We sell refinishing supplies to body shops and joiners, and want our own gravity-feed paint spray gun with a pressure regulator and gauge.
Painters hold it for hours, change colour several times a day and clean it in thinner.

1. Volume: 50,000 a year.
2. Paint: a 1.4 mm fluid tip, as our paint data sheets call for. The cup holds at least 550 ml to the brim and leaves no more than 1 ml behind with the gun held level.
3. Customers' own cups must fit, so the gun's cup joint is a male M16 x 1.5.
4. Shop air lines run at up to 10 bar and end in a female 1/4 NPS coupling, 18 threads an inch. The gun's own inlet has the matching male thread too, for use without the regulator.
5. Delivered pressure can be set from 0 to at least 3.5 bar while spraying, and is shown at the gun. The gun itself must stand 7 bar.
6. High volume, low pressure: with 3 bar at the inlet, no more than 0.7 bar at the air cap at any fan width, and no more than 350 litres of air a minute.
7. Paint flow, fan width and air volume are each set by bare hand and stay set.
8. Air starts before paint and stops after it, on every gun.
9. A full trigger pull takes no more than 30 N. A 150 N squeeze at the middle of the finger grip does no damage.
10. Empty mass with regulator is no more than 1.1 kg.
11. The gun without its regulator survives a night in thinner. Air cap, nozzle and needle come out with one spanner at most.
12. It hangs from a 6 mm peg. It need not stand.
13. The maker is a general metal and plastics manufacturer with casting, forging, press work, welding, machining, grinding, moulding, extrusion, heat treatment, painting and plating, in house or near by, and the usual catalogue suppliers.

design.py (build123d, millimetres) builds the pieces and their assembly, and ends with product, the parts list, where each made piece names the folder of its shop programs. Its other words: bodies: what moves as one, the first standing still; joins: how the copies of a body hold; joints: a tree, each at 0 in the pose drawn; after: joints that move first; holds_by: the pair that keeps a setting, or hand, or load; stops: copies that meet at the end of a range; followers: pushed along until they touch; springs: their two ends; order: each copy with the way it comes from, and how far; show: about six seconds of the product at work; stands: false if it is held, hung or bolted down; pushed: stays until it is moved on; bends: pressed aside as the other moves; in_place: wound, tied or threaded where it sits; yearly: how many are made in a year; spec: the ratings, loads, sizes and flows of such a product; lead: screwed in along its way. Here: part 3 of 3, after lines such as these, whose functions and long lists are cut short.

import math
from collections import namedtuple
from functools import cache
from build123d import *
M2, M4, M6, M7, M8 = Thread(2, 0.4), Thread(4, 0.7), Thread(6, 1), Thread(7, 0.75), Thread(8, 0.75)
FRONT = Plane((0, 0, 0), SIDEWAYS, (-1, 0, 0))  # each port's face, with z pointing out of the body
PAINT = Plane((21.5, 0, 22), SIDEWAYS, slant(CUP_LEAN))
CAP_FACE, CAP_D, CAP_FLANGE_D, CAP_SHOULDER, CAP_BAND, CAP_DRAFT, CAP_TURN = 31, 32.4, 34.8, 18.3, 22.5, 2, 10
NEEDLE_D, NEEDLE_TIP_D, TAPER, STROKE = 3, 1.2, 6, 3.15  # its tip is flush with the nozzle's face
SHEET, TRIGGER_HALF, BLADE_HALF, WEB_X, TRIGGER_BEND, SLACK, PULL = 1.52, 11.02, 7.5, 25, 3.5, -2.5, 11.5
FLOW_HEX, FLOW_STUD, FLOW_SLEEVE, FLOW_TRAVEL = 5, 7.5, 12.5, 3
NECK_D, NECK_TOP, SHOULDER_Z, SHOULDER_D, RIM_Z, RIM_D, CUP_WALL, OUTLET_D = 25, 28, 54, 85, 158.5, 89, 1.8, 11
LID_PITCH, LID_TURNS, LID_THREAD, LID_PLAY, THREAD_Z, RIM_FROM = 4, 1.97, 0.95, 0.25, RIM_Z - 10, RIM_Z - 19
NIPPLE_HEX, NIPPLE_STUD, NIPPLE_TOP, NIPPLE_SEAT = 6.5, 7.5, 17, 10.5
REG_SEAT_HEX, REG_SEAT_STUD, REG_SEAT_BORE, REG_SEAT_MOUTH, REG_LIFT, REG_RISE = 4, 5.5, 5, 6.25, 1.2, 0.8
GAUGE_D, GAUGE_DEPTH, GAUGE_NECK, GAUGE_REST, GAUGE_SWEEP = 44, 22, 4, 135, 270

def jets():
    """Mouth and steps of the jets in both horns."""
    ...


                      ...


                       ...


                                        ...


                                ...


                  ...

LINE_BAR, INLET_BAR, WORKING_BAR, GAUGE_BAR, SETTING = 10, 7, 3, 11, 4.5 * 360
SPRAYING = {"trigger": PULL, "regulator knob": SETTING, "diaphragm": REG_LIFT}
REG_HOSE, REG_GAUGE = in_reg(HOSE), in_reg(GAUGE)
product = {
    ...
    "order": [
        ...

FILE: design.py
        *group("lid", "Lid-1", put(PAINT, 10, "Vent plug-1")),
        {"put": ["@lid"], "from": way(PAINT), "travel": 20, "lead": LID_PITCH, "at": point(PAINT)},
    ],

    "show": [
        {"move": {"regulator knob": SETTING, "pointer": round(GAUGE_SWEEP * WORKING_BAR / GAUGE_BAR)}, "seconds": 1.5},
        {"move": {"trigger": PULL, "diaphragm": REG_LIFT / 2}, "seconds": 1},
        {"move": {"fan knob": 720}, "seconds": 1.2},
        {"move": {"trigger": 0, "diaphragm": 0}, "seconds": 0.7},
        {"move": {"trigger": PULL, "diaphragm": REG_LIFT / 2}, "seconds": 0.8},
        {"move": {"trigger": 0, "diaphragm": 0}, "seconds": 0.8},
    ],
    "spec": {
        "grams": 950,
        "mates": [["Air nipple-2", "1/4 NPS"], ["Cup connector-1", "M16x1.5"]],
        "flows": [
            *[{"of": "air", "bar": INLET_BAR, "in": point(REG_HOSE, NIPPLE_TOP - 2), "out": point(in_cap(next(jets())[0]), -1), "open": SPRAYING, "shut": {**SPRAYING, **valve}, "bore": 1}
              for valve in ({"trigger": 0}, {"diaphragm": 0}, {"airflow screw": 360 * FLOW_TRAVEL / M7.pitch})],
            {"of": "paint", "bar": 0.02, "in": point(PAINT, RIM_Z - 20), "out": point(FRONT, CAP_FACE - 0.4), "open": SPRAYING, "shut": {"trigger": 0}, "bore": 0.3},
        ],
        "loads": [{"in": "Regulator body-1", "bar": LINE_BAR}, {"in": "Body-1", "bar": LINE_BAR}, {"joint": "trigger", "newtons": 150}],
        "work": [{"drive": "trigger", "by": "finger", "out": "needle", "travel": STROKE}],
    },
}
